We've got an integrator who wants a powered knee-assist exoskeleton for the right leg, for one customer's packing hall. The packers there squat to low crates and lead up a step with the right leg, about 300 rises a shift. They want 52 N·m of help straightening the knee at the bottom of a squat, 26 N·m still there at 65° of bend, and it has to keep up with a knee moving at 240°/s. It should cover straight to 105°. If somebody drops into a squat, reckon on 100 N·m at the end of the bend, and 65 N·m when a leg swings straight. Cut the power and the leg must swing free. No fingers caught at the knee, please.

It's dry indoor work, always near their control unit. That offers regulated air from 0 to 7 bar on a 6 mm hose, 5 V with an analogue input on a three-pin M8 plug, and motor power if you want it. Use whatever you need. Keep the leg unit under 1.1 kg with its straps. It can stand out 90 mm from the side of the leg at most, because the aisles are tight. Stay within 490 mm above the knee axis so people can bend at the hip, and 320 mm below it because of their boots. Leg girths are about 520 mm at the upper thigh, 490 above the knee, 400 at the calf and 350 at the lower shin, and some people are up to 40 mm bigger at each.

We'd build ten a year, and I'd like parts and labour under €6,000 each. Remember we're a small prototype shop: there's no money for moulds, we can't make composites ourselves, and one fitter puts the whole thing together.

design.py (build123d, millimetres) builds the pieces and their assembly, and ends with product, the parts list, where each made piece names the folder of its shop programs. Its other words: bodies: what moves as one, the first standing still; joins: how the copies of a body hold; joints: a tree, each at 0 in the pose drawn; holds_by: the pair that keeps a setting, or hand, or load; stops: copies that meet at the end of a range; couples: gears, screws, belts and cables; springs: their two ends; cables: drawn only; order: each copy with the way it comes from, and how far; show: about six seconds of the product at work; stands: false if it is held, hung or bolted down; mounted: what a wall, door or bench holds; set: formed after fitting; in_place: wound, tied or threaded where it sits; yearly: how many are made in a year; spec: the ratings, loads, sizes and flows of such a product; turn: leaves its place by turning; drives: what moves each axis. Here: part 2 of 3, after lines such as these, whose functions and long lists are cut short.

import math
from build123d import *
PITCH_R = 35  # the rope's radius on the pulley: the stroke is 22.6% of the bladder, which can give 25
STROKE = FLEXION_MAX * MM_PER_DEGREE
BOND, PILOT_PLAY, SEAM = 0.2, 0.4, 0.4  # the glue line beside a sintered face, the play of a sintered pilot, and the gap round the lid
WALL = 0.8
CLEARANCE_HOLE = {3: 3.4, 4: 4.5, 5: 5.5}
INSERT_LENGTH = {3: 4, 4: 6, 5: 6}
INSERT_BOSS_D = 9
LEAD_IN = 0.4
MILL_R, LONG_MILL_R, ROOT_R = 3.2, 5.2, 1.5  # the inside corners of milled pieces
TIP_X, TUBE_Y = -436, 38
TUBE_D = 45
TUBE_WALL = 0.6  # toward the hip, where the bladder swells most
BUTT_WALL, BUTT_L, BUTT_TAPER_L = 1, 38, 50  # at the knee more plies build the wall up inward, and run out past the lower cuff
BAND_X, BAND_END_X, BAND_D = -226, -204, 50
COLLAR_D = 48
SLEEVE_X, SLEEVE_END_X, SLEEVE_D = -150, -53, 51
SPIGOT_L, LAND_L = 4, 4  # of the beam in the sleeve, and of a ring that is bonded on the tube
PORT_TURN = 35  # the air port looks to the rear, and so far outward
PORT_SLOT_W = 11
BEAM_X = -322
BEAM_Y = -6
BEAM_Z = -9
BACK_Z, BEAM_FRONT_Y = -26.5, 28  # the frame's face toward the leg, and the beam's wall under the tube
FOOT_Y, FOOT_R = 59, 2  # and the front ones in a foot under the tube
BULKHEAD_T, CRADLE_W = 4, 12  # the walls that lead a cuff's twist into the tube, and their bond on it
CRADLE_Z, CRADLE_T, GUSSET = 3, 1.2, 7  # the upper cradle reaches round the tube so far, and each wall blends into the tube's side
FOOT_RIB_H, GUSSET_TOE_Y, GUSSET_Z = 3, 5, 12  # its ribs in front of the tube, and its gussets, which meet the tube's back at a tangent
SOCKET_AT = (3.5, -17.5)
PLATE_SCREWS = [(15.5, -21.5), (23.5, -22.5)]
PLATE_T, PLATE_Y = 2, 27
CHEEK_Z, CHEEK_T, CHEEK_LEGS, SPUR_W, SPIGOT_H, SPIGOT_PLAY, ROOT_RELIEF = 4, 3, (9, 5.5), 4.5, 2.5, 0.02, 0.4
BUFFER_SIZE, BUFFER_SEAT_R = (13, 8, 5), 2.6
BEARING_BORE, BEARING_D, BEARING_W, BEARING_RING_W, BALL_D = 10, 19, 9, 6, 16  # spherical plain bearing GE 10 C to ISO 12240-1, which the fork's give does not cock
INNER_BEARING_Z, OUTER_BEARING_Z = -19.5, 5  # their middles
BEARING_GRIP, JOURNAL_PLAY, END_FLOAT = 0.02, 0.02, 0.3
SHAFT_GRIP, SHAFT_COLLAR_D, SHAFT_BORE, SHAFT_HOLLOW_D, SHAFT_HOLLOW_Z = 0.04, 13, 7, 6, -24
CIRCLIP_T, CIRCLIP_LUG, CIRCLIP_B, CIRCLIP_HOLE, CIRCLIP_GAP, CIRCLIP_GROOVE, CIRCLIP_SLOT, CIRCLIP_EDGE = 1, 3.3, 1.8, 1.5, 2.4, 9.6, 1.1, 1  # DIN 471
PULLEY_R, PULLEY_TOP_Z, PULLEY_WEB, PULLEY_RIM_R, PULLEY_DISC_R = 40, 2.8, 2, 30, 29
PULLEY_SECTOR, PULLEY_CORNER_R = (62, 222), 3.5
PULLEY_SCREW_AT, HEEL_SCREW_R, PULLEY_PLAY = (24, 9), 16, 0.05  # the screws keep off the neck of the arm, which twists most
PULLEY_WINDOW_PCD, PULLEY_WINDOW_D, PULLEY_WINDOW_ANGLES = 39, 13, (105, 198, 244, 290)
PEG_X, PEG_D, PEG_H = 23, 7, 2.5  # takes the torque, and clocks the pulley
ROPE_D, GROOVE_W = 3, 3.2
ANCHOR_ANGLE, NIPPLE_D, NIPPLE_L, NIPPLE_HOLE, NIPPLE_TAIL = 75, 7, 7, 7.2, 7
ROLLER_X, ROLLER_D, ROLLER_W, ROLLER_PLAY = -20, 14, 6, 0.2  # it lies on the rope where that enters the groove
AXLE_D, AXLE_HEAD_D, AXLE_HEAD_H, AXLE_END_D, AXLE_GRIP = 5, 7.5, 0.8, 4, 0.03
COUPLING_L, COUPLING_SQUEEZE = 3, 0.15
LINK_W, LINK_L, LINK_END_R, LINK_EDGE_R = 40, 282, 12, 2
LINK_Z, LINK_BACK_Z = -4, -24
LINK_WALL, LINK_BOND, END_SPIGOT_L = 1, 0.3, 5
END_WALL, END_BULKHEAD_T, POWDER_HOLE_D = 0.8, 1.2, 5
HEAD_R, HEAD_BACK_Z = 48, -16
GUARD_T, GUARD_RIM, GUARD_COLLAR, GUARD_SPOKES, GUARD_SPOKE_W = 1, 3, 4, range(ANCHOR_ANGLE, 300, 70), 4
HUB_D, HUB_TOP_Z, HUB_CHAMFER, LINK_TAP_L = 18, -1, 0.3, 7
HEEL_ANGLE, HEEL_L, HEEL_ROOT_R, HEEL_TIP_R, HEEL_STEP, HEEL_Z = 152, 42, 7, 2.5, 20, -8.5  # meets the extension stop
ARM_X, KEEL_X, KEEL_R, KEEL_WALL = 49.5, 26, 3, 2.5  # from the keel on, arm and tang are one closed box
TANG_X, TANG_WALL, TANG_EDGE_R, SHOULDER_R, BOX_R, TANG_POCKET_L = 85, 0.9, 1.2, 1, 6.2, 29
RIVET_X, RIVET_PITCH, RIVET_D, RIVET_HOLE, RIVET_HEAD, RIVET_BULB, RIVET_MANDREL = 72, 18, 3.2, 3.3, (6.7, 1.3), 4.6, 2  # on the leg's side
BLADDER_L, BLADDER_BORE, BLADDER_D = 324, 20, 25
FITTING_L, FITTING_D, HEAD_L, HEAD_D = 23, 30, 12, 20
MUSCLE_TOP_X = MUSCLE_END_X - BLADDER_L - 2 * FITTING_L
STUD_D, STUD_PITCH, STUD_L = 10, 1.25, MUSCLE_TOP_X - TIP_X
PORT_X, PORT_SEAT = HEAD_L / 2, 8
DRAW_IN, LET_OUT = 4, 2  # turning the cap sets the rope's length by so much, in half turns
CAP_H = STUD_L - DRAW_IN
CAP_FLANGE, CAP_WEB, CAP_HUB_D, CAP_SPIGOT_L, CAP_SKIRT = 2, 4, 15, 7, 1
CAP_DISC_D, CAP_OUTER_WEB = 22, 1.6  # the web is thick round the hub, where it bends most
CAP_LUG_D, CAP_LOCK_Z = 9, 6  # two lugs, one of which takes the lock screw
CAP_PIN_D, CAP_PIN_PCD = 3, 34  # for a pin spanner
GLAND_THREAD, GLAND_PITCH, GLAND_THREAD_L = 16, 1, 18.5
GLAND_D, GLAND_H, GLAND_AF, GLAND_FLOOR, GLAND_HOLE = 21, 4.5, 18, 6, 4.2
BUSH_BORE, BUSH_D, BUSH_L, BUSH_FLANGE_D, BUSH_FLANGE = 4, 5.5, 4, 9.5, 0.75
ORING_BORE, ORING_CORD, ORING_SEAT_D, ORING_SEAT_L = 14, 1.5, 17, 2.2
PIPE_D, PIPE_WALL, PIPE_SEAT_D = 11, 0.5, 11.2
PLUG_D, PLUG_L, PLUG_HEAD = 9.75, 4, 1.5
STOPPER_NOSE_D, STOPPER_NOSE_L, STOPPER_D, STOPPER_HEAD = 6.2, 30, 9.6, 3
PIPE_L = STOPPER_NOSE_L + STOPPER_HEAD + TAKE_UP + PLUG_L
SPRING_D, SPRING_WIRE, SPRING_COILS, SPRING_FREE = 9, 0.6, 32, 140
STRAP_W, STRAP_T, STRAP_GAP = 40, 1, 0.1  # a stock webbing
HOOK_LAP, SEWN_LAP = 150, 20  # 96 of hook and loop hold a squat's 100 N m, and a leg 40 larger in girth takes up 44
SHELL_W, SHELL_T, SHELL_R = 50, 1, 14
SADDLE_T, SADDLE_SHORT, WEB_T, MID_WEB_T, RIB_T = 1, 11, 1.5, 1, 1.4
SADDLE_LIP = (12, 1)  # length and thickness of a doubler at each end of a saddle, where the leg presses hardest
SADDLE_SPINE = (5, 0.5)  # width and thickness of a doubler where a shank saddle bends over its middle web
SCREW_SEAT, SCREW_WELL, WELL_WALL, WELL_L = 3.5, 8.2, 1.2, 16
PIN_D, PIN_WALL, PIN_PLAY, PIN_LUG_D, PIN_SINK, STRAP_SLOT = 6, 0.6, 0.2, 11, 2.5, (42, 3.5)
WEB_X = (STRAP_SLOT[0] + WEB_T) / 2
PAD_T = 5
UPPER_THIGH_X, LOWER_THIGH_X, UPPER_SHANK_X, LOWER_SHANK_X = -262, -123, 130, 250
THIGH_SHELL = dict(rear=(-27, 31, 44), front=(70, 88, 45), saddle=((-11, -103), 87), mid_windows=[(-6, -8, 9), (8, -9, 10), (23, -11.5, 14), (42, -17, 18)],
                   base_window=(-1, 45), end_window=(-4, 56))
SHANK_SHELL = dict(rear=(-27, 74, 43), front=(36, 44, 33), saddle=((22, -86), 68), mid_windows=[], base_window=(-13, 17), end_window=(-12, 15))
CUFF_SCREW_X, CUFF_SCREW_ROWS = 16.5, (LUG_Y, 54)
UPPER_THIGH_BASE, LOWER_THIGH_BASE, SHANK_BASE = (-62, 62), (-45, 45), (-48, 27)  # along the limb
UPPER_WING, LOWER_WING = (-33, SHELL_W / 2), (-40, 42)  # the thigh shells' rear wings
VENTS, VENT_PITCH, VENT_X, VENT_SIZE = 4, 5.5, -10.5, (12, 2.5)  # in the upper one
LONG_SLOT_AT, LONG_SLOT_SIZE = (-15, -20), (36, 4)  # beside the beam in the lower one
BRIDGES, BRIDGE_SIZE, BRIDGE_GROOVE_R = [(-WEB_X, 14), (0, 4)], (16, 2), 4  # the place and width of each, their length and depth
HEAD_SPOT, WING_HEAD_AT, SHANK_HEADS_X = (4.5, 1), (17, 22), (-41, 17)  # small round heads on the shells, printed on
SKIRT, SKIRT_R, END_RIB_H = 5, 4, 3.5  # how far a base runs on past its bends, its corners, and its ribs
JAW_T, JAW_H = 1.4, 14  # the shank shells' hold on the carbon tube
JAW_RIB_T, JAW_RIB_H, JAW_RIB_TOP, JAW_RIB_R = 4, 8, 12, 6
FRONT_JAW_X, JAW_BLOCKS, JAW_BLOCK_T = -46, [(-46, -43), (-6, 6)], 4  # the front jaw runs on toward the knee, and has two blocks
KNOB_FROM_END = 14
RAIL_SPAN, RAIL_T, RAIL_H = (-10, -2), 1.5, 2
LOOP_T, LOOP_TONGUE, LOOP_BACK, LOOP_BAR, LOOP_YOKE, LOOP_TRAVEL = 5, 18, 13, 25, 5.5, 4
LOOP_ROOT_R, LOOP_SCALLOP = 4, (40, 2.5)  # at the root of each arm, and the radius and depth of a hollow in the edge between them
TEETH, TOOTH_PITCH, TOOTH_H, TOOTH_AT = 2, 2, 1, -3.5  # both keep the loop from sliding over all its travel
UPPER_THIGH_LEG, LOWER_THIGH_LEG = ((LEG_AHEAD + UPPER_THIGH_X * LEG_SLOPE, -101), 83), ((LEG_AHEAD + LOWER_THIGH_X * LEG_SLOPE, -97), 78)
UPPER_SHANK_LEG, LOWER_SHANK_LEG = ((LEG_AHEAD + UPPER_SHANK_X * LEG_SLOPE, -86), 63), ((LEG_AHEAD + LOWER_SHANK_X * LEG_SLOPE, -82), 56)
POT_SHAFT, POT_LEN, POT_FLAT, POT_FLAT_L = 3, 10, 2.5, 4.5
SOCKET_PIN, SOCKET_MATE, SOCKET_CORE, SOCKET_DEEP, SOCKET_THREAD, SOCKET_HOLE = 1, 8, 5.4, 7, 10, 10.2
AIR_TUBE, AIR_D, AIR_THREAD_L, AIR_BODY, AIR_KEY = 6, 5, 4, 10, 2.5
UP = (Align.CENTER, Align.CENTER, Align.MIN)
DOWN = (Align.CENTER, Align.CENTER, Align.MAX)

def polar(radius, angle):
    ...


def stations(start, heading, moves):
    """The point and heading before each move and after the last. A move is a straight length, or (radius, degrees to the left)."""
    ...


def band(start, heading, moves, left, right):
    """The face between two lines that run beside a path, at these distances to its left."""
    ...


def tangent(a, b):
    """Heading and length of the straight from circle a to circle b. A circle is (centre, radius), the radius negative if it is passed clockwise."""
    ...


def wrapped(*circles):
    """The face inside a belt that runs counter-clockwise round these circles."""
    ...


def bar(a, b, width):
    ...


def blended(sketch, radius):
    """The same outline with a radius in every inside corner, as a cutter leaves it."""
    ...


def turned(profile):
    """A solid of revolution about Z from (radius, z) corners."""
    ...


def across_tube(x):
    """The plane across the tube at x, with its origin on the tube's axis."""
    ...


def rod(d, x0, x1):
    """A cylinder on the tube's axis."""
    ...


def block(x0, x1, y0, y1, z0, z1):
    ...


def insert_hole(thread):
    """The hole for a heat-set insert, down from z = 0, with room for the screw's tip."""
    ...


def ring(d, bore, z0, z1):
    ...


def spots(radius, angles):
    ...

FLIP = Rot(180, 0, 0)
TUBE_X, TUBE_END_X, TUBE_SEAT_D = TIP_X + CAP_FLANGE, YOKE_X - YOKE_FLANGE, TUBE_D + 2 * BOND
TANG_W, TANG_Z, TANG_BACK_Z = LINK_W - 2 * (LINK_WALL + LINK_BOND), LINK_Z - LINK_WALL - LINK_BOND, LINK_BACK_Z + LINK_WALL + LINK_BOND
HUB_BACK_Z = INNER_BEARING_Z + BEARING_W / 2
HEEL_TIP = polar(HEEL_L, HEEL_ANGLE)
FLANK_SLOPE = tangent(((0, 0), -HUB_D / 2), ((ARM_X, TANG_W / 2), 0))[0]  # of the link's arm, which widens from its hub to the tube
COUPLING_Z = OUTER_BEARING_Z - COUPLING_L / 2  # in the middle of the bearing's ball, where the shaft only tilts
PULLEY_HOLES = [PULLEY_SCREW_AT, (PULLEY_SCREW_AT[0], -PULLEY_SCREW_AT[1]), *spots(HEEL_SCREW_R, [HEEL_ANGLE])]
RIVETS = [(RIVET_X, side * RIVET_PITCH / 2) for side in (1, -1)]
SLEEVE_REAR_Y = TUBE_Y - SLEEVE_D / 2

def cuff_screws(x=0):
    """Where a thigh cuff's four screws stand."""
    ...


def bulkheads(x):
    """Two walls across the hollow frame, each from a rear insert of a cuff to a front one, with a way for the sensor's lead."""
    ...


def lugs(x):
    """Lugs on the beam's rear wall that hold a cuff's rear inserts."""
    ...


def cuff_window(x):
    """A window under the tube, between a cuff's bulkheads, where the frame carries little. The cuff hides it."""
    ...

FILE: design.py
def make_thigh_beam():
    """Bonded along the carbon tube. A cradle on two bulkheads carries the upper thigh cuff, and runs on into the band."""
    seat, skin = TUBE_SEAT_D / 2, TUBE_SEAT_D + 2 * CRADLE_T
    cradle = (UPPER_THIGH_X - CUFF_SCREW_X - CRADLE_W / 2, UPPER_THIGH_X + CUFF_SCREW_X + CRADLE_W / 2)
    spigot, inset = SLEEVE_D / 2 - WALL - BOND, WALL + BOND
    with BuildPart() as lips:
        add(rod(skin, cradle[0], BAND_X))
        split(bisect_by=Plane.XY.offset(CRADLE_Z), keep=Keep.BOTTOM)
        add(block(cradle[1], BAND_X - WALL, BEAM_FRONT_Y, TUBE_Y + SLEEVE_D, BACK_Z, BEAM_Z), mode=Mode.SUBTRACT)  # only its lips run on
        for x, _ in cuff_screws(UPPER_THIGH_X)[:2]:
            with BuildSketch(Plane.YZ.offset(x)):
                add(wrapped(((TUBE_Y, 0), skin / 2), ((GUSSET_TOE_Y, BEAM_Z - CRADLE_T), CRADLE_T)))
                with Locations((0, BEAM_Z)):
                    Rectangle(TUBE_Y, GUSSET_Z - BEAM_Z, align=Align.MIN, mode=Mode.INTERSECT)
                Polygon((FOOT_Y, BEAM_Z), (FOOT_Y, BACK_Z), (TUBE_Y + skin / 2 + FOOT_RIB_H, BACK_Z / 2), (TUBE_Y + skin / 2, 0), align=None)
            extrude(amount=GUSSET / 2, both=True)
    with BuildPart() as hollow:
        add(block(BEAM_X, SLEEVE_X - 2 * WALL, BEAM_Y + WALL, BEAM_FRONT_Y - WALL, BACK_Z + WALL, BEAM_Z - WALL))
        add(block(*cradle, BEAM_FRONT_Y, TUBE_Y + SLEEVE_D, BACK_Z + WALL, CRADLE_Z))
        add(block(SLEEVE_X - 2 * WALL, SLEEVE_X + SPIGOT_L, BEAM_Y + inset + WALL, SLEEVE_REAR_Y - WALL, BACK_Z + inset + WALL, BEAM_Z - inset - WALL))
        add([rod(skin, *cradle), bulkheads(UPPER_THIGH_X)], mode=Mode.SUBTRACT)
        add([rod(COLLAR_D, x, x + LAND_L) for x in (BAND_X, SLEEVE_X - LAND_L)], mode=Mode.SUBTRACT)  # between these rings, beam and collar are one hollow
        add(block(BEAM_X, BEAM_X + 7, PLATE_SCREWS[0][0] - 3.5, TUBE_Y, BACK_Z, PLATE_SCREWS[0][1] + INSERT_BOSS_D / 2), mode=Mode.SUBTRACT)
    with BuildPart() as beam:
        add(block(BEAM_X, SLEEVE_X, BEAM_Y, BEAM_FRONT_Y, BACK_Z, BEAM_Z))
        fillet(beam.edges().filter_by(Axis.X).group_by(Axis.Z)[-1].sort_by(Axis.Y)[0], 2)
        add([block(*cradle, BEAM_FRONT_Y, FOOT_Y, BACK_Z, BEAM_Z), lips.part])
        add(block(SLEEVE_X, SLEEVE_X + SPIGOT_L, BEAM_Y + inset, SLEEVE_REAR_Y, BACK_Z + inset, BEAM_Z - inset))
        fillet(beam.edges().filter_by(Axis.X).group_by(Axis.X)[-1], 1)
        with Locations(across_tube(0).location):  # band, collar and the spigot that enters the sleeve
            add(turned([(0, BAND_X), (BAND_D / 2 - 0.6, BAND_X), (BAND_D / 2, BAND_X + 0.6), (BAND_D / 2, BAND_END_X - 1), (COLLAR_D / 2, BAND_END_X),
                        (COLLAR_D / 2, SLEEVE_X - 2.5), (SLEEVE_D / 2 - 0.2, SLEEVE_X - 1), (SLEEVE_D / 2 - 0.2, SLEEVE_X), (spigot, SLEEVE_X),
                        (spigot, SLEEVE_X + SPIGOT_L - LEAD_IN), (spigot - LEAD_IN, SLEEVE_X + SPIGOT_L), (0, SLEEVE_X + SPIGOT_L)]))
        add(hollow.part, mode=Mode.SUBTRACT)
        add(lugs(UPPER_THIGH_X))
        add(cuff_window(UPPER_THIGH_X), mode=Mode.SUBTRACT)
        band, collar = BAND_D / 2 - WALL, COLLAR_D / 2 - WALL
        with Locations(across_tube(0).location):  # the tube's seat, relieved between a land in the band and one in the spigot
            add(turned([(0, BEAM_X), (seat, BEAM_X), (seat, BAND_X + LAND_L), (band, BAND_X + LAND_L + 1), (band, BAND_END_X - 2), (collar, BAND_END_X - 1),
                        (collar, SLEEVE_X - 1), (seat, SLEEVE_X), (seat, SLEEVE_X + SPIGOT_L), (0, SLEEVE_X + SPIGOT_L)]), mode=Mode.SUBTRACT)
        with Locations(*[Pos(x, y, BACK_Z) * FLIP for x, y in cuff_screws(UPPER_THIGH_X)]):
            add(insert_hole(4), mode=Mode.SUBTRACT)
        with Locations(*[Pos(BEAM_X, y, z) * Rot(0, -90, 0) for y, z in PLATE_SCREWS]):
            add(insert_hole(3), mode=Mode.SUBTRACT)
    return beam.part


def make_muscle_tube():
    """The thigh's backbone: one carbon tube from the cap to the yoke. Along Z from its hip end."""
    length, bore, butt = TUBE_END_X - TUBE_X, TUBE_D / 2 - TUBE_WALL, TUBE_D / 2 - BUTT_WALL
    with BuildPart() as tube:
        add(turned([(bore, 0), (TUBE_D / 2, 0), (TUBE_D / 2, length), (butt + LEAD_IN, length), (butt, length - LEAD_IN), (butt, length - BUTT_L),
                    (bore, length - BUTT_L - BUTT_TAPER_L)]))
        with BuildSketch(Plane.YZ.rotated((0, 0, -PORT_TURN))):  # the slot in which the air fitting slides in with the muscle, and keeps it from turning
            SlotCenterToCenter(2 * (MUSCLE_TOP_X + PORT_X + LET_OUT - TUBE_X), PORT_SLOT_W, rotation=90)
        extrude(amount=-TUBE_D, mode=Mode.SUBTRACT)
        with BuildSketch(Plane.XZ):  # for the cap's lock screw, toward the leg
            with Locations((0, CAP_LOCK_Z - CAP_FLANGE)):
                Circle(CLEARANCE_HOLE[3] / 2)
        extrude(amount=TUBE_D, mode=Mode.SUBTRACT)
    return tube.part


def make_socket_plate():
    """Closes the beam's hip end. Its X and Y are the thigh's Y and Z."""
    with BuildPart() as plate:
        with BuildSketch() as outline:
            with Locations((BEAM_Y, BACK_Z)):
                Rectangle(PLATE_Y - BEAM_Y, BEAM_Z - BACK_Z, align=Align.MIN)
            with Locations((TUBE_Y, 0)):
                Circle(TUBE_D / 2 + 0.4, mode=Mode.SUBTRACT)
            fillet(outline.vertices(), 1)
            with Locations(SOCKET_AT):
                Circle(SOCKET_HOLE / 2, mode=Mode.SUBTRACT)
            with Locations(*PLATE_SCREWS):
                Circle(CLEARANCE_HOLE[3] / 2, mode=Mode.SUBTRACT)
        extrude(amount=PLATE_T)
    return plate.part


def make_stop_pad():
    """90 Shore A"""
    with BuildPart() as pad:
        with BuildSketch():
            RectangleRounded(*BUFFER_SIZE[:2], 1)
        extrude(amount=BUFFER_SIZE[2])
    return pad.part


# ---------------------------------------------------------------- muscle and tendon

CAP_SPIGOT_D = TUBE_D - 2 * TUBE_WALL - PILOT_PLAY
CAP_EDGE_R, CAP_LEAD_IN, CAP_RELIEF_SPAN = 1.5, 0.5, 118
CAP_SPIGOT_END = CAP_FLANGE + CAP_SPIGOT_L
CAP_PINS, CAP_LUGS = spots(CAP_PIN_PCD / 2, (0, 180)), spots(CAP_SPIGOT_D / 2 - CAP_SKIRT, (90, 270))


def cap_pocket():
    """The hollow inside the cap's skirt, between its two lugs."""
    with BuildSketch() as pocket:
        Circle(CAP_SPIGOT_D / 2 - CAP_SKIRT)
        with Locations(*CAP_LUGS):
            Circle(CAP_LUG_D / 2, mode=Mode.SUBTRACT)
        fillet([v for v in pocket.vertices() if abs(v.X) < CAP_LUG_D and abs(v.Y) > CAP_SPIGOT_D / 2 - CAP_SKIRT - 1], MILL_R)
    return pocket.sketch


def cap_relief(angle):
    """Where the web is thinner: between its thick middle and the skirt, on one side of the lugs."""
    inner, outer = CAP_DISC_D / 2, CAP_SPIGOT_D / 2 - CAP_SKIRT
    with BuildSketch() as relief:
        SlotArc(Edge.make_circle((inner + outer) / 2, start_angle=angle - CAP_RELIEF_SPAN / 2, end_angle=angle + CAP_RELIEF_SPAN / 2), outer - inner)
    return relief.sketch


def make_top_cap():
    """The nut on the muscle's stud: it bears on the tube's end and sets the rope's length. Z runs from the tip toward the knee."""
    spigot = CAP_SPIGOT_D / 2
    with BuildPart() as cap:
        add(turned([(0, 0), (TUBE_D / 2, 0), (TUBE_D / 2, CAP_FLANGE), (spigot, CAP_FLANGE), (spigot, CAP_SPIGOT_END - CAP_LEAD_IN),
                    (spigot - CAP_LEAD_IN, CAP_SPIGOT_END), (0, CAP_SPIGOT_END)]))
        fillet(cap.faces().sort_by(Axis.Z)[0].edges(), CAP_EDGE_R)
        for plan, floor in ((cap_pocket(), CAP_WEB), (cap_relief(0), CAP_OUTER_WEB), (cap_relief(180), CAP_OUTER_WEB)):
            with BuildPart(mode=Mode.SUBTRACT) as hollow:  # every root has a radius
                extrude(Pos(0, 0, floor) * plan, amount=CAP_H, dir=(0, 0, 1))
                Cylinder(CAP_HUB_D / 2, 2 * CAP_H, align=UP, mode=Mode.SUBTRACT)
                fillet(hollow.faces().sort_by(Axis.Z)[0].edges(), ROOT_R)
        with Locations(*[(x, y, CAP_LOCK_Z) for x, y in CAP_LUGS]):  # M3 through each lug
            Cylinder(3 / 2, CAP_LUG_D + 2 * ROOT_R, rotation=(90, 0, 0), mode=Mode.SUBTRACT)
        Cylinder(CAP_HUB_D / 2, CAP_H, align=UP)
        Cylinder(STUD_D / 2, CAP_H, align=UP, mode=Mode.SUBTRACT)
        with Locations(*CAP_PINS):
            Cylinder(CAP_PIN_D / 2, CAP_WEB, align=UP, mode=Mode.SUBTRACT)
    return cap.part


BLADDER_LAP = 10  # where the bladder's two lengths overlap when it is longest
BLADDER_LOWER_L = STROKE + BLADDER_LAP + 1


def make_air_muscle():
    """The fixed end with its stud and air port, and the upper length of the bladder. Z runs from the shoulder toward the knee."""
    upper = FITTING_L + BLADDER_L - BLADDER_LOWER_L
    with BuildPart() as muscle:
        add(turned([(0, -STUD_L), (STUD_D / 2 - 0.7, -STUD_L), (STUD_D / 2, 0.7 - STUD_L), (STUD_D / 2, 0), (HEAD_D / 2, 0), (HEAD_D / 2, HEAD_L), (FITTING_D / 2, HEAD_L),
                    (FITTING_D / 2, FITTING_L), (BLADDER_D / 2 + 0.5, FITTING_L), (BLADDER_D / 2 + 0.5, upper + BLADDER_LAP), (BLADDER_D / 2 + 0.05, upper + BLADDER_LAP),
                    (BLADDER_D / 2 + 0.05, upper - STROKE), (BLADDER_BORE / 2, upper - STROKE), (BLADDER_BORE / 2, FITTING_L), (2, FITTING_L), (2, PORT_X - 3), (0, PORT_X - 3)]))
        add(block(-HEAD_D, -PORT_SEAT, -HEAD_D, HEAD_D, 0, HEAD_L), mode=Mode.SUBTRACT)
        with BuildSketch(Plane.YZ):
            with Locations((0, PORT_X)):
                Circle(AIR_D / 2)
        extrude(amount=-PORT_SEAT, mode=Mode.SUBTRACT)
    return muscle.part


def make_muscle_end():
    """The moving end and the lower length of the bladder. Z = 0 is its face."""
    top = -FITTING_L - BLADDER_LOWER_L
    with BuildPart() as end:
        add(turned([(BLADDER_BORE / 2, top), (BLADDER_D / 2, top), (BLADDER_D / 2, -FITTING_L), (FITTING_D / 2, -FITTING_L), (FITTING_D / 2, -1), (FITTING_D / 2 - 1, 0),
                    (ORING_SEAT_D / 2 + 0.3, 0), (ORING_SEAT_D / 2, -0.3), (ORING_SEAT_D / 2, -ORING_SEAT_L), (GLAND_THREAD / 2, -ORING_SEAT_L), (GLAND_THREAD / 2, -GLAND_THREAD_L - 1.5),
                    (PIPE_D / 2 + 0.5, -GLAND_THREAD_L - 1.5), (PIPE_D / 2 + 0.5, -FITTING_L), (BLADDER_BORE / 2, -FITTING_L)]))
    return end.part


GLAND_RELIEF = (14.6, 2)  # diameter and width of the thread's run-out, in which the O-ring is squeezed by a fifth
GLAND_FLOOR_Z, GLAND_FLAT_Z, BUSH_SEAT_Z = GLAND_H - GLAND_FLOOR, 0.8, GLAND_H - BUSH_L + BUSH_FLANGE - 0.25


def make_tendon_gland():
    """Screws into the muscle's end and takes the stopper's pull. With rope, spring and pipe it comes out as one spare part. Z = 0 bears on the muscle."""
    relief_r, floor = GLAND_RELIEF[0] / 2, GLAND_FLOOR_Z
    with BuildPart() as gland:
        add(turned([(PIPE_SEAT_D / 2, -GLAND_THREAD_L), (GLAND_THREAD / 2 - 0.7, -GLAND_THREAD_L), (GLAND_THREAD / 2, 0.7 - GLAND_THREAD_L), (GLAND_THREAD / 2, -GLAND_RELIEF[1]),
                    (relief_r, -GLAND_RELIEF[1]), (relief_r, 0), (GLAND_D / 2, 0), (GLAND_D / 2, GLAND_H - LEAD_IN), (GLAND_D / 2 - LEAD_IN, GLAND_H),
                    (BUSH_D / 2 + 0.3, GLAND_H), (BUSH_D / 2, GLAND_H - 0.3), (BUSH_D / 2, BUSH_SEAT_Z), (GLAND_HOLE / 2, BUSH_SEAT_Z), (GLAND_HOLE / 2, floor), (PIPE_SEAT_D / 2, floor)]))
        with Locations((0, GLAND_AF / 2 + 2, GLAND_FLAT_Z), (0, -GLAND_AF / 2 - 2, GLAND_FLAT_Z)):  # spanner flats
            Box(GLAND_D, 4, GLAND_H, align=UP, mode=Mode.SUBTRACT)
    return gland.part


def make_take_up_pipe():
    with BuildPart() as pipe:
        with BuildSketch():
            Circle(PIPE_D / 2)
            Circle(PIPE_D / 2 - PIPE_WALL, mode=Mode.SUBTRACT)
        extrude(amount=PIPE_L)
    return pipe.part


def make_pipe_plug():
    with BuildPart() as plug:
        add(turned([(0, -PLUG_HEAD), (PIPE_D / 2, -PLUG_HEAD), (PIPE_D / 2, 0), (PLUG_D / 2, 0), (PLUG_D / 2, PLUG_L - LEAD_IN), (PLUG_D / 2 - LEAD_IN, PLUG_L), (0, PLUG_L)]))
    return plug.part


STOPPER_BORE = ROPE_D + 0.5  # before swaging: rope to EN 12385-4 is up to 8% thicker than its name


def make_rope_stopper():
    """Swaged on the rope. Its nose, at Z = 0, meets the gland before the spring goes solid."""
    back = -STOPPER_NOSE_L - STOPPER_HEAD
    with BuildPart() as stopper:
        add(turned([(STOPPER_BORE / 2, back), (STOPPER_D / 2, back), (STOPPER_D / 2, -STOPPER_NOSE_L - 0.3), (STOPPER_D / 2 - 0.3, -STOPPER_NOSE_L), (STOPPER_NOSE_D / 2, -STOPPER_NOSE_L),
                    (STOPPER_NOSE_D / 2, -0.3), (STOPPER_NOSE_D / 2 - 0.3, 0), (STOPPER_BORE / 2, 0)]))
    return stopper.part

def make_take_up_spring():
    with BuildPart() as spring:
        with BuildSketch():
            Circle(SPRING_D / 2)
            Circle(SPRING_D / 2 - SPRING_WIRE, mode=Mode.SUBTRACT)
        extrude(amount=STOPPER_NOSE_L)
    return spring.part


def make_rope_nipple():
    """The rope's end in the pulley, with the first of the rope."""
    with BuildPart() as nipple:
        Cylinder(NIPPLE_D / 2, NIPPLE_L)
        chamfer(nipple.edges().filter_by(GeomType.CIRCLE), 0.3)
        Cylinder(ROPE_D / 2, NIPPLE_TAIL, rotation=(-90, 0, 0), align=UP)
    return nipple.part


def make_o_ring():
    with BuildPart() as seal:
        Torus((ORING_BORE + ORING_CORD) / 2, ORING_CORD / 2)
    return seal.part


# ---------------------------------------------------------------- knee joint

WEB_Z = LINK_Z + PULLEY_WEB
PULLEY_WINDOWS = spots(PULLEY_WINDOW_PCD / 2, PULLEY_WINDOW_ANGLES)


def make_pulley():
    """Sits on the link's hub and peg, and so carries nothing but the rope."""
    with BuildPart() as pulley:
        add(turned([(HUB_D / 2, LINK_Z), (PULLEY_R, LINK_Z), (PULLEY_R, PULLEY_TOP_Z), (PULLEY_RIM_R, PULLEY_TOP_Z), (PULLEY_RIM_R, WEB_Z), (HUB_D / 2, WEB_Z)]))
        with BuildSketch(Plane.XZ):
            with Locations((PULLEY_R, 0)):
                SlotCenterToCenter(2 * (PULLEY_R - PITCH_R), GROOVE_W)
        revolve(axis=Axis.Z, mode=Mode.SUBTRACT)
        first, last = PULLEY_SECTOR
        with BuildSketch(Plane.XY.offset(LINK_Z)) as waste:  # only the sector that carries rope keeps its rim
            Polygon((0, 0), *spots(2 * PULLEY_R, [last + (first + 360 - last) * k / 4 for k in range(5)]), align=None)
            Circle(PULLEY_DISC_R, mode=Mode.SUBTRACT)
            fillet(waste.vertices().sort_by_distance((0, 0, 0))[:2], PULLEY_CORNER_R)
        extrude(amount=PULLEY_TOP_Z - LINK_Z, mode=Mode.SUBTRACT)
        with Locations(*[(x, y, WEB_Z) for x, y in PULLEY_HOLES]):
            Hole(CLEARANCE_HOLE[3] / 2)
        with Locations((PEG_X, 0)):
            Hole(PEG_D / 2)
        with Locations(*PULLEY_WINDOWS):
            Hole(PULLEY_WINDOW_D / 2)
        with Locations(Rot(0, 0, ANCHOR_ANGLE) * Pos(PITCH_R, 0, 0)):  # the nipple's seat, and the slot through which the rope enters the groove
            Hole(NIPPLE_HOLE / 2)
            Box(PULLEY_R - PITCH_R + 1, GROOVE_W, PULLEY_TOP_Z, align=(Align.MIN, Align.CENTER, Align.MIN), mode=Mode.SUBTRACT)
    return pulley.part


SHAFT_TOP, CIRCLIP_Z = OUTER_BEARING_Z + BEARING_W / 2, INNER_BEARING_Z - BEARING_W / 2 - CIRCLIP_SLOT
SHAFT_BOTTOM, SHAFT_COLLAR_Z = CIRCLIP_Z - CIRCLIP_EDGE, SHAFT_TOP - BEARING_W - END_FLOAT


def shaft_profile():
    """The outside of the shaft, from the inner journal to the outer one."""
    journal, seat, collar = (BEARING_BORE - JOURNAL_PLAY) / 2, (BEARING_BORE + SHAFT_GRIP) / 2, SHAFT_COLLAR_D / 2
    return [(journal - 0.3, SHAFT_BOTTOM), (journal, SHAFT_BOTTOM + 0.3), (journal, HUB_BACK_Z), (seat, HUB_BACK_Z + 1), (seat, HUB_TOP_Z),
            (collar, HUB_TOP_Z), (collar, SHAFT_COLLAR_Z), (journal, SHAFT_COLLAR_Z), (journal, SHAFT_TOP - 0.3), (journal - 0.3, SHAFT_TOP)]


def make_knee_shaft():
    """Carries no torque, and is pressed into the link at any angle. The link's hub and a circlip hold it in the inner bearing both ways; the outer bearing floats on it."""
    bore, hollow = SHAFT_BORE / 2, SHAFT_HOLLOW_D / 2
    with BuildPart() as shaft:
        add(turned([(0, SHAFT_BOTTOM), *shaft_profile(), (bore + 0.3, SHAFT_TOP), (bore, SHAFT_TOP - 0.3), (bore, COUPLING_Z), (hollow, COUPLING_Z),
                    (hollow, SHAFT_HOLLOW_Z), (0, SHAFT_HOLLOW_Z - hollow * math.tan(math.radians(20)))]))
        add(ring(SHAFT_COLLAR_D, CIRCLIP_GROOVE, CIRCLIP_Z, CIRCLIP_Z + CIRCLIP_SLOT), mode=Mode.SUBTRACT)
    return shaft.part


def make_sensor_coupling():
    """A rubber bush, squeezed into the shaft with its flat along the link. It grips the potentiometer's D shaft without play, and gives where the two axes are not in line."""
    with BuildPart() as coupling:
        with BuildSketch():
            Circle(SHAFT_BORE / 2 + COUPLING_SQUEEZE)
            with BuildSketch(mode=Mode.SUBTRACT):
                Circle(POT_SHAFT / 2 - COUPLING_SQUEEZE)
                with Locations((0, POT_SHAFT / 2 - POT_FLAT + COUPLING_SQUEEZE)):
                    Rectangle(POT_SHAFT, POT_SHAFT, align=(Align.CENTER, Align.MAX), mode=Mode.SUBTRACT)
        extrude(amount=COUPLING_L)
    return coupling.part


ROLLER_BORE, ROLLER_RECESS = AXLE_D + 0.1, (AXLE_HEAD_D + 0.5, AXLE_HEAD_H + 0.1)
AXLE_L = ROLLER_W + 0.3
ROLLER_Z = CHEEK_Z - AXLE_L


def make_guide_roller():
    """Leads the slack rope into the groove."""
    with BuildPart() as roller:
        Cylinder(ROLLER_D / 2, ROLLER_W, align=UP)
        chamfer(roller.edges().sort_by(Axis.Z)[0], LEAD_IN)
        with Locations(FLIP):
            CounterBoreHole(ROLLER_BORE / 2, ROLLER_RECESS[0] / 2, ROLLER_RECESS[1])
    return roller.part


def axle_profile():
    """The outside of the roller's axle, from the end that is pressed into the cheek to its head."""
    end, top = (AXLE_END_D + AXLE_GRIP) / 2, AXLE_L + CHEEK_T - 0.1
    return [(end - 0.3, top), (end, top - 0.3), (end, AXLE_L), (AXLE_D / 2, AXLE_L), (AXLE_D / 2, AXLE_HEAD_H), (AXLE_HEAD_D / 2, AXLE_HEAD_H), (AXLE_HEAD_D / 2, 0)]


def make_roller_axle():
    with BuildPart() as axle:
        add(turned([(0, 0), *axle_profile()[::-1], (0, axle_profile()[0][1])]))
    return axle.part


def link_plan():
    """The link's head from the side: the hub with its heel, the widening arm, and the tang that enters the tube."""
    hub, side = HUB_D / 2, polar(HUB_D / 2, 90 + FLANK_SLOPE)
    with BuildSketch() as plan:
        Polygon((side.X, -side.Y), (ARM_X, -TANG_W / 2), (TANG_X, -TANG_W / 2), (TANG_X, TANG_W / 2), (ARM_X, TANG_W / 2), (side.X, side.Y), align=None)
        Circle(hub)
        add(wrapped(((0, 0), HEEL_ROOT_R), (HEEL_TIP, HEEL_TIP_R)))
    return blended(plan.sketch, LONG_MILL_R)


def heel_step():
    """Beyond the pulley's screw the heel is lower, and passes under the guard."""
    with BuildSketch() as step:
        Rectangle(HEAD_R, HEAD_R, align=(Align.MAX, Align.MIN))
        Circle(HEEL_STEP, mode=Mode.SUBTRACT)
    return step.sketch


def tang_section(inset=0, radius=TANG_EDGE_R, narrower=0):
    """The tang seen from its end, or the hollow so far inside it."""
    with BuildSketch() as section:
        with Locations((0, (TANG_Z + TANG_BACK_Z) / 2)):
            RectangleRounded(TANG_W - 2 * (inset + narrower), TANG_Z - TANG_BACK_Z - 2 * inset, radius)
    return section.sketch


BOX_X = KEEL_X + KEEL_WALL
BOX_TAPER = (ARM_X - BOX_X) * math.tan(math.radians(FLANK_SLOPE)) + TANG_WALL / 2


def make_shank_link():
    """The link's head. It is pressed on the knee shaft, and takes the cuffs' bending and twist straight to the bearings."""
    across = Plane.YZ.offset
    with BuildPart() as link:
        extrude(Pos(0, 0, LINK_Z) * link_plan(), amount=LINK_Z - TANG_BACK_Z, dir=(0, 0, -1))
        split(bisect_by=across(ARM_X), keep=Keep.BOTTOM)
        extrude(across(ARM_X) * tang_section(), amount=TANG_X - ARM_X)
        chamfer(link.faces().sort_by(Axis.X)[-1].edges(), HUB_CHAMFER)
        with BuildSketch(Plane.XZ):  # the root of the shoulder that the tube stops on
            with Locations((ARM_X, TANG_Z)):
                Rectangle(SHOULDER_R, SHOULDER_R, align=Align.MIN)
                Circle(SHOULDER_R, align=Align.MIN, mode=Mode.SUBTRACT)
        extrude(amount=TANG_W / 2 - TANG_EDGE_R, both=True)
        with BuildSketch(Plane.XZ):  # clear of the yoke, with a radius at the keel
            with Locations((KEEL_X, HUB_BACK_Z)):
                RectangleRounded(2 * HEAD_R, LINK_W, KEEL_R, align=Align.MAX)
        extrude(amount=LINK_W, both=True, mode=Mode.SUBTRACT)
        extrude(Pos(0, 0, HEEL_Z) * heel_step(), amount=-HEEL_Z, dir=(0, 0, 1), mode=Mode.SUBTRACT)
        loft([across(BOX_X) * tang_section(TANG_WALL, BOX_R, BOX_TAPER), across(ARM_X) * tang_section(TANG_WALL, BOX_R)], ruled=True, mode=Mode.SUBTRACT)
        extrude(across(ARM_X) * tang_section(TANG_WALL, BOX_R), amount=TANG_X - ARM_X, mode=Mode.SUBTRACT)
        extrude(across(TANG_X) * tang_section(TANG_WALL, MILL_R), amount=-TANG_POCKET_L, mode=Mode.SUBTRACT)
        with Locations(*[(x, y, TANG_BACK_Z) for x, y in RIVETS]):
            Cylinder(RIVET_HOLE / 2, 2 * TANG_WALL, mode=Mode.SUBTRACT)
        with Locations((0, 0, LINK_Z)):  # the pulley's pilot and peg
            Cylinder((HUB_D - PULLEY_PLAY) / 2, HUB_TOP_Z - LINK_Z, align=UP)
        with Locations((PEG_X, 0, LINK_Z)):
            Cylinder((PEG_D - PULLEY_PLAY) / 2, PEG_H, align=UP)
        chamfer([e for e in link.edges().filter_by(GeomType.CIRCLE) if e.center().Z > WEB_Z], HUB_CHAMFER)
        with Locations((0, 0, HUB_TOP_Z)):
            CounterSinkHole(BEARING_BORE / 2, BEARING_BORE / 2 + HUB_CHAMFER, counter_sink_angle=90)
        with Locations(*[(x, y, LINK_Z) for x, y in PULLEY_HOLES]):  # M3
            Hole(3 / 2, LINK_TAP_L)
    return link.part


def make_link_guard():
    """The link's round head. Its skirt turns between housing and lid, and shuts in the stops and the pulley."""
    with BuildSketch() as seat:
        add(link_plan())
        add(heel_step(), mode=Mode.SUBTRACT)
    with BuildPart() as guard:
        with BuildSketch(Plane.XY.offset(LINK_Z)):
            Circle(HEAD_R)
            Circle(HEAD_R - GUARD_RIM, mode=Mode.SUBTRACT)
            for angle in GUARD_SPOKES:
                Rectangle(HEAD_R - 1, GUARD_SPOKE_W, rotation=angle, align=(Align.MIN, Align.CENTER))
            Circle(HEEL_STEP + GUARD_RIM)
        extrude(amount=-GUARD_T)
        add(ring(2 * HEAD_R, 2 * (HEAD_R - GUARD_T), HEAD_BACK_Z, LINK_Z))
        with BuildSketch(Plane.XY.offset(LINK_Z)):  # a collar round the link, which takes the glue
            add(seat.sketch)
            offset(amount=BOND + GUARD_T)
            Circle(HEAD_R - GUARD_T / 2, mode=Mode.INTERSECT)
        extrude(amount=-GUARD_COLLAR)
        extrude(offset(seat.sketch, BOND, mode=Mode.PRIVATE), amount=-LINK_BACK_Z, dir=(0, 0, -1), mode=Mode.SUBTRACT)
    return guard.part


LINK_END_X = LINK_L - LINK_END_R


def link_section(x, inset=0):
    """The carbon tube's outline at x, or one so far inside it."""
    with BuildSketch(Plane.YZ.offset(x)) as section:
        with Locations((0, (LINK_Z + LINK_BACK_Z) / 2)):
            RectangleRounded(LINK_W - 2 * inset, LINK_Z - LINK_BACK_Z - 2 * inset, max(LINK_EDGE_R - inset, 0.5))
    return section.sketch


def link_nose(x, inset=0):
    """The link's rounded end beyond x, or a body so far inside it."""
    with BuildPart() as nose:
        with BuildSketch(Plane.XY.offset(LINK_BACK_Z + inset)) as plan:
            with Locations((LINK_L - inset, 0)):
                Rectangle(2 * LINK_END_R, LINK_W - 2 * inset, align=(Align.MAX, Align.CENTER))
            fillet(plan.vertices().group_by(Axis.X)[-1], LINK_END_R - inset)
        extrude(amount=LINK_Z - LINK_BACK_Z - 2 * inset)
        fillet([e for e in nose.edges() if e.center().X > LINK_END_X - LINK_END_R + 1 and abs(e.tangent_at().Z) < 0.5], LINK_EDGE_R - inset)
        split(bisect_by=Plane.YZ.offset(x))
    return nose.part


def make_link_end():
    """Closes the carbon tube. A bulkhead across its spigot keeps the tube square under the lower cuff's twist."""
    spigot = LINK_WALL + BOND
    with BuildPart() as end:
        add(link_nose(LINK_END_X))
        extrude(link_section(LINK_END_X, spigot), amount=-END_SPIGOT_L)
        extrude(link_section(LINK_END_X + SHELL_T, spigot + END_WALL), amount=END_BULKHEAD_T - END_SPIGOT_L - SHELL_T, mode=Mode.SUBTRACT)
        add(link_nose(LINK_END_X + SHELL_T, END_WALL), mode=Mode.SUBTRACT)
        with Locations(end.faces().sort_by(Axis.X)[0]):
            Hole(POWDER_HOLE_D / 2, END_SPIGOT_L)
    return end.part


# ---------------------------------------------------------------- cuffs: X along the limb, Y to the front, Z = 0 on the frame


def shell_path(shell, rear_cut=0, front_cut=0):
    """Start, heading and moves of the shell's outer face, from the rear wing's end to the front wing's, each cut back by so much."""
    (rear_y, rear_slope, rear_l), (front_y, front_slope, front_l) = shell["rear"], shell["front"]
    rear_t, front_t = (SHELL_R * math.tan(math.radians(slope / 2)) for slope in (rear_slope, front_slope))
    moves = [rear_l - rear_cut - rear_t, (SHELL_R, -rear_slope), front_y - rear_y - rear_t - front_t, (SHELL_R, -front_slope), front_l - front_cut - front_t]
    return Vector(rear_y, 0) - polar(rear_l - rear_cut, rear_slope), rear_slope, moves


def wing_plane(point, heading):
    """The plane on a shell's outer face at a point of its section, with Y along the section."""
    normal = polar(1, heading + 90)
    return Plane(origin=(0, point.X, point.Y), x_dir=(1, 0, 0), z_dir=(0, normal.X, normal.Y))


def rear_plane(shell):
    return wing_plane(*shell_path(shell)[:2])


def knob_plane(shell):
    return wing_plane(*stations(*shell_path(shell, front_cut=KNOB_FROM_END))[-1])


def shell_plate(path, x0, x1):
    """A length of the shell's section, with round corners."""
    with BuildPart() as plate:
        extrude(Plane.YZ.offset(x0) * band(*path, 0, -SHELL_T), amount=x1 - x0)
        ends = [Vector(x, point.X, point.Y) for point, _ in stations(*path)[:: len(path[2])] for x in (x0, x1)]
        fillet([e for e in plate.edges() if abs(e.length - SHELL_T) < 0.01 and min((e.center() - end).length for end in ends) < SHELL_T], SKIRT_R)
    return plate.part


def saddle_path(shell):
    """Start, heading and moves of the saddle's face toward the leg, between the wings' ends and clear of the strap's rear fold."""
    centre, radius = Vector(shell["saddle"][0]), shell["saddle"][1]
    rear, front = [math.degrees(math.atan2(point.Y - centre.Y, point.X - centre.X)) for point, _ in stations(*shell_path(shell))[::5]]
    lead = 2
    first, last = rear - math.degrees((SADDLE_SHORT + lead) / radius), front + math.degrees(lead / radius)
    return centre + polar(radius, first) - polar(lead, first - 90), first - 90, [lead, (radius, last - first), lead]


def saddle_web(shell, windows=()):
    centre, radius = shell["saddle"]
    ends = [tuple(point)[:2] for point, _ in stations(*shell_path(shell, SADDLE_SHORT - 3))[::5]]
    with BuildSketch() as web:
        Polygon(centre, ends[1], (shell["front"][0], 0), (shell["rear"][0], 0), ends[0], align=None)
        fillet(web.vertices().group_by(Axis.Y)[-1], SHELL_R)
        offset(amount=-SHELL_T / 2)
        with Locations(centre):
            Circle(radius + SADDLE_T / 2, mode=Mode.SUBTRACT)
        for y, z, d in windows:
            with Locations((y, z)):
                Circle(d / 2, mode=Mode.SUBTRACT)
    return web.sketch


def teeth(count):
    """Saw teeth across a strap loop's tongue, from the knob toward the tongue's end. Their square faces take the strap's pull."""
    with BuildPart() as ridges:
        with BuildSketch(Plane.YZ):
            zigzag = [(TOOTH_AT - TOOTH_PITCH * k, z) for k in range(count + 1) for z in (TOOTH_H, 0)][1:-1]
            Polygon(*zigzag, (zigzag[-1][0], -0.5), (zigzag[0][0], -0.5), align=None)
        extrude(amount=LOOP_TONGUE / 2, both=True)
    return ridges.part


def pin_lugs(root, depth):
    """Two eyes for a strap pin that lies along X, each on an arm that runs to y = root and is there as deep as this."""
    with BuildPart() as eyes:
        for x in (-SHELL_W / 2, STRAP_SLOT[0] / 2):
            with BuildSketch(Plane.YZ.offset(x)):
                Circle(PIN_LUG_D / 2)
                Polygon((0, PIN_LUG_D / 2), (0, -PIN_LUG_D / 2), (root, depth[0]), (root, depth[1]), align=None)
            extrude(amount=(SHELL_W - STRAP_SLOT[0]) / 2, dir=(1, 0, 0))
    return eyes.part


def base_windows(shell, base):
    """Windows in a shell's base where the frame hides it: two between the webs, and one in each end that runs on past the section."""
    (y0, y1), bay = shell["base_window"], STRAP_SLOT[0] / 2
    with BuildSketch() as windows:
        with Locations((0, (y0 + y1) / 2)), GridLocations(bay, 1, 2, 1):
            RectangleRounded(bay - 6, y1 - y0, 3)
        for end in base:
            if abs(end) > SHELL_W / 2 + 15:
                with Locations((math.copysign(abs(end) + SHELL_W / 2 - 2, end) / 2, sum(shell["end_window"]) / 2)):
                    RectangleRounded(abs(end) - SHELL_W / 2 - 5, shell["end_window"][1] - shell["end_window"][0], 3)
    return windows.sketch


def head_spot():
    d, height = HEAD_SPOT
    with BuildPart() as spot:
        Cylinder(d / 2, height, align=UP)
        fillet(spot.edges().sort_by(Axis.Z)[-1], 0.9 * height)
    return spot.part


def cuff_body(shell):
    """What all shells have: the section, the saddle on its webs, the eyes of the rear strap pin, and the seat of the strap loop."""
    with BuildPart() as body:
        extrude(Plane.YZ * band(*shell_path(shell), 0, -SHELL_T), amount=SHELL_W / 2, both=True)
        extrude(Plane.YZ * band(*saddle_path(shell), SADDLE_T, 0), amount=SHELL_W / 2, both=True)
        for end, turn in zip(stations(*saddle_path(shell))[1:3], (0, 180)):
            lip = (shell["saddle"][1], math.degrees(SADDLE_LIP[0] / shell["saddle"][1]) * (1 if turn else -1))
            side = -1 if turn else 1
            extrude(Plane.YZ * band(end[0], end[1] + turn, [lip], side * SADDLE_T / 2, side * (SADDLE_T + SADDLE_LIP[1])), amount=STRAP_SLOT[0] / 2 + WEB_T / 2, both=True)
        for x in (-STRAP_SLOT[0] / 2 - WEB_T, STRAP_SLOT[0] / 2):
            extrude(Plane.YZ.offset(x) * saddle_web(shell), amount=WEB_T, dir=(1, 0, 0))
        extrude(Plane.YZ * saddle_web(shell, shell["mid_windows"]), amount=MID_WEB_T / 2, both=True)
        with Locations(rear_plane(shell)):
            Box(STRAP_SLOT[0], 2 * STRAP_SLOT[1] + PIN_D, 2 * PIN_LUG_D, mode=Mode.SUBTRACT)
            with Locations((0, 0, -PIN_SINK)):
                add(pin_lugs(2 * SADDLE_SHORT, (-PIN_SINK, PIN_SINK)))
                Cylinder((PIN_D + PIN_PLAY) / 2, SHELL_W, rotation=(0, 90, 0), mode=Mode.SUBTRACT)
        with Locations(knob_plane(shell)):  # the knob's boss on a plate and a rib, and teeth and rails that hold the strap loop
            Cylinder(5.5, INSERT_LENGTH[5], align=DOWN)
            Box(STRAP_SLOT[0], 2 * RIB_T, INSERT_LENGTH[5] / 2 + 0.5, align=DOWN)
            Box(LOOP_TONGUE, -2 * RAIL_SPAN[0], 2 * SHELL_T, align=DOWN)
            add(teeth(TEETH))
            Cylinder(3, INSERT_LENGTH[5] + 1.5, align=DOWN, mode=Mode.SUBTRACT)  # the stud's tip stays 2.5 off the floor
            with Locations((0, sum(RAIL_SPAN) / 2)), GridLocations(LOOP_TONGUE + PILOT_PLAY + RAIL_T, 1, 2, 1):
                Box(RAIL_T, RAIL_SPAN[1] - RAIL_SPAN[0], RAIL_H, align=UP)
    return body.part


def thigh_shell(base, wing):
    shell = THIGH_SHELL
    start, slope, (rear, rear_bend, _, front_bend, _) = shell_path(shell)
    marks = stations(*shell_path(shell))
    with BuildPart() as wells:  # round the screws, beside the webs
        with Locations(*cuff_screws()):
            Cylinder(SCREW_WELL / 2 + WELL_WALL, WELL_L, align=DOWN)
        with Locations((0, *shell["saddle"][0])):
            Cylinder(shell["saddle"][1] + SADDLE_T / 2, 2 * SHELL_W, rotation=(0, 90, 0), mode=Mode.SUBTRACT)
    with BuildPart() as cuff:
        edge, front_y = BEAM_Y - SKIRT_R, marks[3][0].X
        section = ((edge, 0), 0, [front_y - edge, front_bend, SKIRT])
        add(shell_plate(section, *base))
        for side, end in zip((-1, 1), base):  # a rib under each end of the base
            extrude(Plane.YZ.offset(end - side * SKIRT_R) * band(*section, -SHELL_T / 2, -END_RIB_H), amount=SHELL_T, dir=(side, 0, 0))
        add(shell_plate((start + polar(9, slope), slope, [rear - 9, rear_bend, -marks[2][0].X]), *wing))
        add(cuff_body(shell))
        extrude(base_windows(shell, base), amount=-SHELL_T, mode=Mode.SUBTRACT)
        add(wells.part)
        with Locations(*[(x, y, -SCREW_SEAT) for x, y in cuff_screws()]):
            Cylinder(SCREW_WELL / 2, shell["saddle"][1], align=DOWN, mode=Mode.SUBTRACT)
            Cylinder(CLEARANCE_HOLE[4] / 2, SCREW_SEAT, align=UP, mode=Mode.SUBTRACT)
    return cuff.part


def make_upper_thigh_shell():
    with BuildPart() as cuff:
        add(thigh_shell(UPPER_THIGH_BASE, UPPER_WING))
        with Locations((0, CUFF_SCREW_ROWS[1], 0)):  # a rib keeps the front wells from tilting under their screws' pull
            Box(2 * CUFF_SCREW_X - SCREW_WELL - WELL_WALL, RIB_T, WELL_L / 2, align=DOWN)
        with BuildSketch(rear_plane(THIGH_SHELL)):
            with Locations(*[(VENT_X, shell_path(THIGH_SHELL)[2][0] - 4 - VENT_PITCH * k) for k in range(VENTS)]):
                SlotOverall(*VENT_SIZE)
        extrude(amount=-SHELL_T, mode=Mode.SUBTRACT)
    return cuff.part


def make_lower_thigh_shell():
    with BuildPart() as cuff:
        add(thigh_shell(LOWER_THIGH_BASE, LOWER_WING))
        with BuildSketch():
            with Locations(LONG_SLOT_AT):
                SlotOverall(*LONG_SLOT_SIZE)
        extrude(amount=-SHELL_T, mode=Mode.SUBTRACT)
        for x, width in BRIDGES:  # where the slot crosses a web it is a shallow round groove in a bridge
            with BuildSketch(Plane.YZ.offset(x)):
                with Locations((LONG_SLOT_AT[1], 0)):
                    Rectangle(LONG_SLOT_SIZE[1], SHELL_T, align=(Align.CENTER, Align.MAX))
                    with Locations((0, -SHELL_T)):
                        Trapezoid(*BRIDGE_SIZE, 30, rotation=180, align=(Align.CENTER, Align.MIN))
                    with Locations((0, BRIDGE_GROOVE_R - SHELL_T / 2)):
                        Circle(BRIDGE_GROOVE_R, mode=Mode.SUBTRACT)
            extrude(amount=width / 2, both=True)
        with Locations(cuff_screws()[0]):
            Hole(CLEARANCE_HOLE[4] / 2)
        with Locations(rear_plane(THIGH_SHELL).location * Pos(*WING_HEAD_AT)):
            add(head_spot())
    return cuff.part


def make_shank_shell():
    """Bonded round three sides of the carbon tube, so that the cuff's twist goes into the tube's walls in shear."""
    shell, jaw = SHANK_SHELL, LINK_W / 2 + BOND
    marks, (_, _, base, front_bend, _) = stations(*shell_path(shell)), shell_path(shell)[2]
    saddle_rear, saddle_front = stations(*saddle_path(shell))[1:3]
    with BuildPart() as cuff:
        add(shell_plate((*marks[2], [base, front_bend, SKIRT]), *SHANK_BASE))
        add(cuff_body(shell))
        extrude(Plane.YZ * band(*marks[3], [front_bend, SKIRT], 0, -2 * SHELL_T), amount=LOOP_TONGUE / 4, both=True)  # a doubler leads the loop's pull round the bend
        extrude(base_windows(shell, SHANK_BASE), amount=-SHELL_T, mode=Mode.SUBTRACT)
        for side, start, (root, _) in ((1, FRONT_JAW_X, marks[4]), (-1, -SHELL_W / 2, marks[1])):
            with BuildSketch(Plane.XZ.offset(-side * jaw)) as outline:
                with Locations((start, -1.5 * SHELL_T)):
                    Rectangle(SHELL_W / 2 - start, JAW_H + 1.5 * SHELL_T, align=Align.MIN)
                fillet(outline.vertices().group_by(Axis.Y)[-1].sort_by(Axis.X)[max(side, 0):], SKIRT_R)
            extrude(amount=-side * JAW_T)
            for x in (-WEB_X, 0, WEB_X):  # the webs run on as ribs, from the wing's root up the jaw
                face = side * (jaw + (JAW_BLOCK_T if (side, x) == (1, 0) else JAW_T))
                with BuildSketch(Plane.YZ.offset(x)) as rib:
                    Polygon((side * jaw, -SHELL_T), (root.X, root.Y), (face, JAW_RIB_H), (face, JAW_RIB_TOP), (side * jaw, JAW_RIB_TOP), align=None)
                    fillet(rib.vertices().sort_by_distance((face, JAW_RIB_H, 0))[0], JAW_RIB_R)
                extrude(amount=JAW_RIB_T / 2, both=True)
        with BuildSketch(Plane.YZ):  # a wall from the saddle's end props the wing's edge, over which the strap bends the loop
            edge = knob_plane(shell).from_local_coords((0, KNOB_FROM_END - SHELL_T, -SHELL_T))
            add(bar((edge.Y, edge.Z), saddle_front[0] + polar(SADDLE_T, saddle_front[1] + 90), RIB_T))
        extrude(amount=STRAP_SLOT[0] / 2, both=True)
        extrude(Plane.YZ * band(*saddle_rear, [RIB_T], END_RIB_H, SADDLE_T), amount=WEB_X, both=True)  # a rib stiffens the saddle's other end
        extrude(Plane.YZ * band(*saddle_path(shell), SADDLE_T + SADDLE_SPINE[1], SADDLE_T / 2), amount=SADDLE_SPINE[0] / 2, both=True)
        for x0, x1 in JAW_BLOCKS:
            add(block(x0, x1, jaw, jaw + JAW_BLOCK_T, -SHELL_T / 2, JAW_H))
        with Locations(*[wing_plane(*marks[4]).location * Pos(x, SKIRT / 2) for x in SHANK_HEADS_X]):
            add(head_spot())
    return cuff.part


def make_strap_loop():
    """Slides on the shell's front wing to set the cuff's girth, and is clamped on its teeth by the knob."""
    neck, shoulder = RAIL_SPAN[1] + 1, LOOP_BAR - STRAP_SLOT[1] - PIN_D / 2 - LOOP_YOKE
    low, high, edge = (LOOP_T - PIN_LUG_D) / 2, (LOOP_T + PIN_LUG_D) / 2, KNOB_FROM_END + 1
    with BuildPart() as loop:
        with BuildSketch(Plane.XY.offset(low)) as plan:
            Polygon((-LOOP_TONGUE / 2, -LOOP_BACK), (LOOP_TONGUE / 2, -LOOP_BACK), (LOOP_TONGUE / 2, neck), (SHELL_W / 2, shoulder), (SHELL_W / 2, LOOP_BAR),
                    (-SHELL_W / 2, LOOP_BAR), (-SHELL_W / 2, shoulder), (-LOOP_TONGUE / 2, neck), align=None)
            fillet([v for v in plan.vertices() if v.Y < LOOP_BAR], 3)
            with Locations((0, LOOP_BAR)):
                RectangleRounded(STRAP_SLOT[0], 2 * STRAP_SLOT[1] + PIN_D, LOOP_ROOT_R, mode=Mode.SUBTRACT)
            with Locations((0, shoulder + LOOP_YOKE - LOOP_SCALLOP[1])):
                Circle(LOOP_SCALLOP[0], align=(Align.CENTER, Align.MIN), mode=Mode.SUBTRACT)
            with Locations((0, -LOOP_TRAVEL / 2)):
                SlotCenterToCenter(LOOP_TRAVEL, CLEARANCE_HOLE[5], rotation=90, mode=Mode.SUBTRACT)
        extrude(amount=PIN_LUG_D)
        with BuildSketch(Plane.YZ):  # flat between wing and knob, and deeper toward the eyes
            Polygon((-LOOP_BACK, 0), (edge, 0), (LOOP_BAR, low), (LOOP_BAR, high), (LOOP_BAR - PIN_D / 2, high), (shoulder, LOOP_T), (-LOOP_BACK, LOOP_T), align=None)
        extrude(amount=SHELL_W, both=True, mode=Mode.INTERSECT)
        add(teeth(TEETH + LOOP_TRAVEL // TOOTH_PITCH), mode=Mode.SUBTRACT)
        with Locations((0, LOOP_BAR, LOOP_T / 2)):
            add(pin_lugs(edge - LOOP_BAR, (-LOOP_T / 2, LOOP_T / 2)))
            Cylinder((PIN_D + PIN_PLAY) / 2, SHELL_W, rotation=(0, 90, 0), mode=Mode.SUBTRACT)
    return loop.part


def make_strap_pin():
    """The bar that a strap is folded round. Along Z, about its middle."""
    with BuildPart() as pin:
        with BuildSketch():
            Circle(PIN_D / 2)
            Circle(PIN_D / 2 - PIN_WALL, mode=Mode.SUBTRACT)
        extrude(amount=SHELL_W / 2, both=True)
    return pin.part


def pad(shell):
    with BuildPart() as foam:
        extrude(Plane.YZ * band(*saddle_path(shell), 0, -PAD_T), amount=SHELL_W / 2, both=True)
    return foam.part


def make_thigh_pad():
    return pad(THIGH_SHELL)


def make_shank_pad():
    return pad(SHANK_SHELL)


def strap_pins(shell):
    """The middles of a cuff's front and rear pins."""
    return knob_plane(shell).from_local_coords((0, LOOP_BAR, LOOP_T / 2)), rear_plane(shell).from_local_coords((0, 0, -PIN_SINK))


def strap_path(shell, leg):
    """Start, heading and moves of the strap's middle line: the hook-and-loop tail, round the loop's pin, round the leg, round the shell's pin, and the sewn tail."""
    front, rear = strap_pins(shell)
    fold, tail = (PIN_D + STRAP_T) / 2 + 0.02, (leg[0], leg[1] + STRAP_T + STRAP_GAP)
    circles = [tail, ((front.Y, front.Z), fold), (leg[0], -leg[1]), ((rear.Y, rear.Z), fold), tail]
    straights = [tangent(a, b) for a, b in zip(circles, circles[1:])]
    headings = [straights[0][0] - math.degrees(HOOK_LAP / tail[1]), *[heading for heading, _ in straights], straights[-1][0] + math.degrees(SEWN_LAP / tail[1])]
    moves = [2]
    for (_, radius), arriving, leaving, length in zip(circles, headings, headings[1:], [*[length for _, length in straights], 2]):
        moves += [(abs(radius), (leaving - arriving) % 360 if radius > 0 else -((arriving - leaving) % 360)), length]
    return Vector(tail[0]) + polar(tail[1], headings[0] - 90) - polar(2, headings[0]), headings[0], moves

def strap(shell, leg):
    with BuildPart() as webbing:
        extrude(Plane.YZ * band(*strap_path(shell, leg), STRAP_T / 2, -STRAP_T / 2), amount=STRAP_W / 2, both=True)
    return webbing.part


def make_upper_thigh_strap():
    return strap(THIGH_SHELL, UPPER_THIGH_LEG)


def make_lower_thigh_strap():
    return strap(THIGH_SHELL, LOWER_THIGH_LEG)


def make_upper_shank_strap():
    return strap(SHANK_SHELL, UPPER_SHANK_LEG)


def make_lower_shank_strap():
    return strap(SHANK_SHELL, LOWER_SHANK_LEG)


# ---------------------------------------------------------------- bought parts

BUTTON_HEADS = {3: (5.7, 1.65, 2), 4: (7.6, 2.2, 2.5), 5: (9.5, 2.75, 3)}  # ISO 7380: head diameter, height, key


def make_screw(thread, length):
    head_d, head_h, key = BUTTON_HEADS[thread]
    with BuildPart() as screw:
        with BuildSketch(Plane.XZ):
            with BuildLine():
                Polyline((0.6 * key + 0.1, head_h), (0, head_h), (0, -length), (0.38 * thread, -length), (thread / 2, 0.12 * thread - length), (thread / 2, 0), (head_d / 2, 0), (head_d / 2, 0.15 * head_h))
                RadiusArc((head_d / 2, 0.15 * head_h), (0.6 * key + 0.1, head_h), -0.6 * head_d)
            make_face()
        revolve(axis=Axis.Z)
        with BuildSketch(Plane.XY.offset(head_h)):
            RegularPolygon(key / 2, 6, major_radius=False)
        extrude(amount=-0.6 * head_h, mode=Mode.SUBTRACT)
    return screw.part


def make_insert(thread):
    return ring(thread + 1, thread, -INSERT_LENGTH[thread], 0)


def make_countersunk_screw(thread, length):
    """ISO 10642. Z = 0 is the top of its head."""
    head = 1.12 * thread
    with BuildPart() as screw:
        add(turned([(0, -length), (0.4 * thread, -length), (thread / 2, 0.1 * thread - length), (thread / 2, thread / 2 - head), (head, 0), (0, 0)]))
        with BuildSketch():
            RegularPolygon(BUTTON_HEADS[thread][2] / 2, 6, major_radius=False)
        extrude(amount=-0.4 * thread, mode=Mode.SUBTRACT)
    return screw.part


def make_rivet():
    """As set through the carbon tube and the tang, with its mandrel."""
    (head_d, head_h), body, back = RIVET_HEAD, RIVET_D / 2, -LINK_WALL - LINK_BOND - TANG_WALL
    with BuildPart() as rivet:
        with BuildSketch(Plane.XZ):
            with BuildLine():
                Polyline((RIVET_MANDREL / 2, head_h), (RIVET_MANDREL / 2, 0), (0, 0), (0, back - RIVET_D), (body, back - RIVET_D), (RIVET_BULB / 2, back - body), (body, back),
                         (body, 0), (head_d / 2, 0), (head_d / 2, head_h / 3))
                RadiusArc((head_d / 2, head_h / 3), (RIVET_MANDREL / 2, head_h), -head_d)
            make_face()
        revolve(axis=Axis.Z)
    return rivet.part
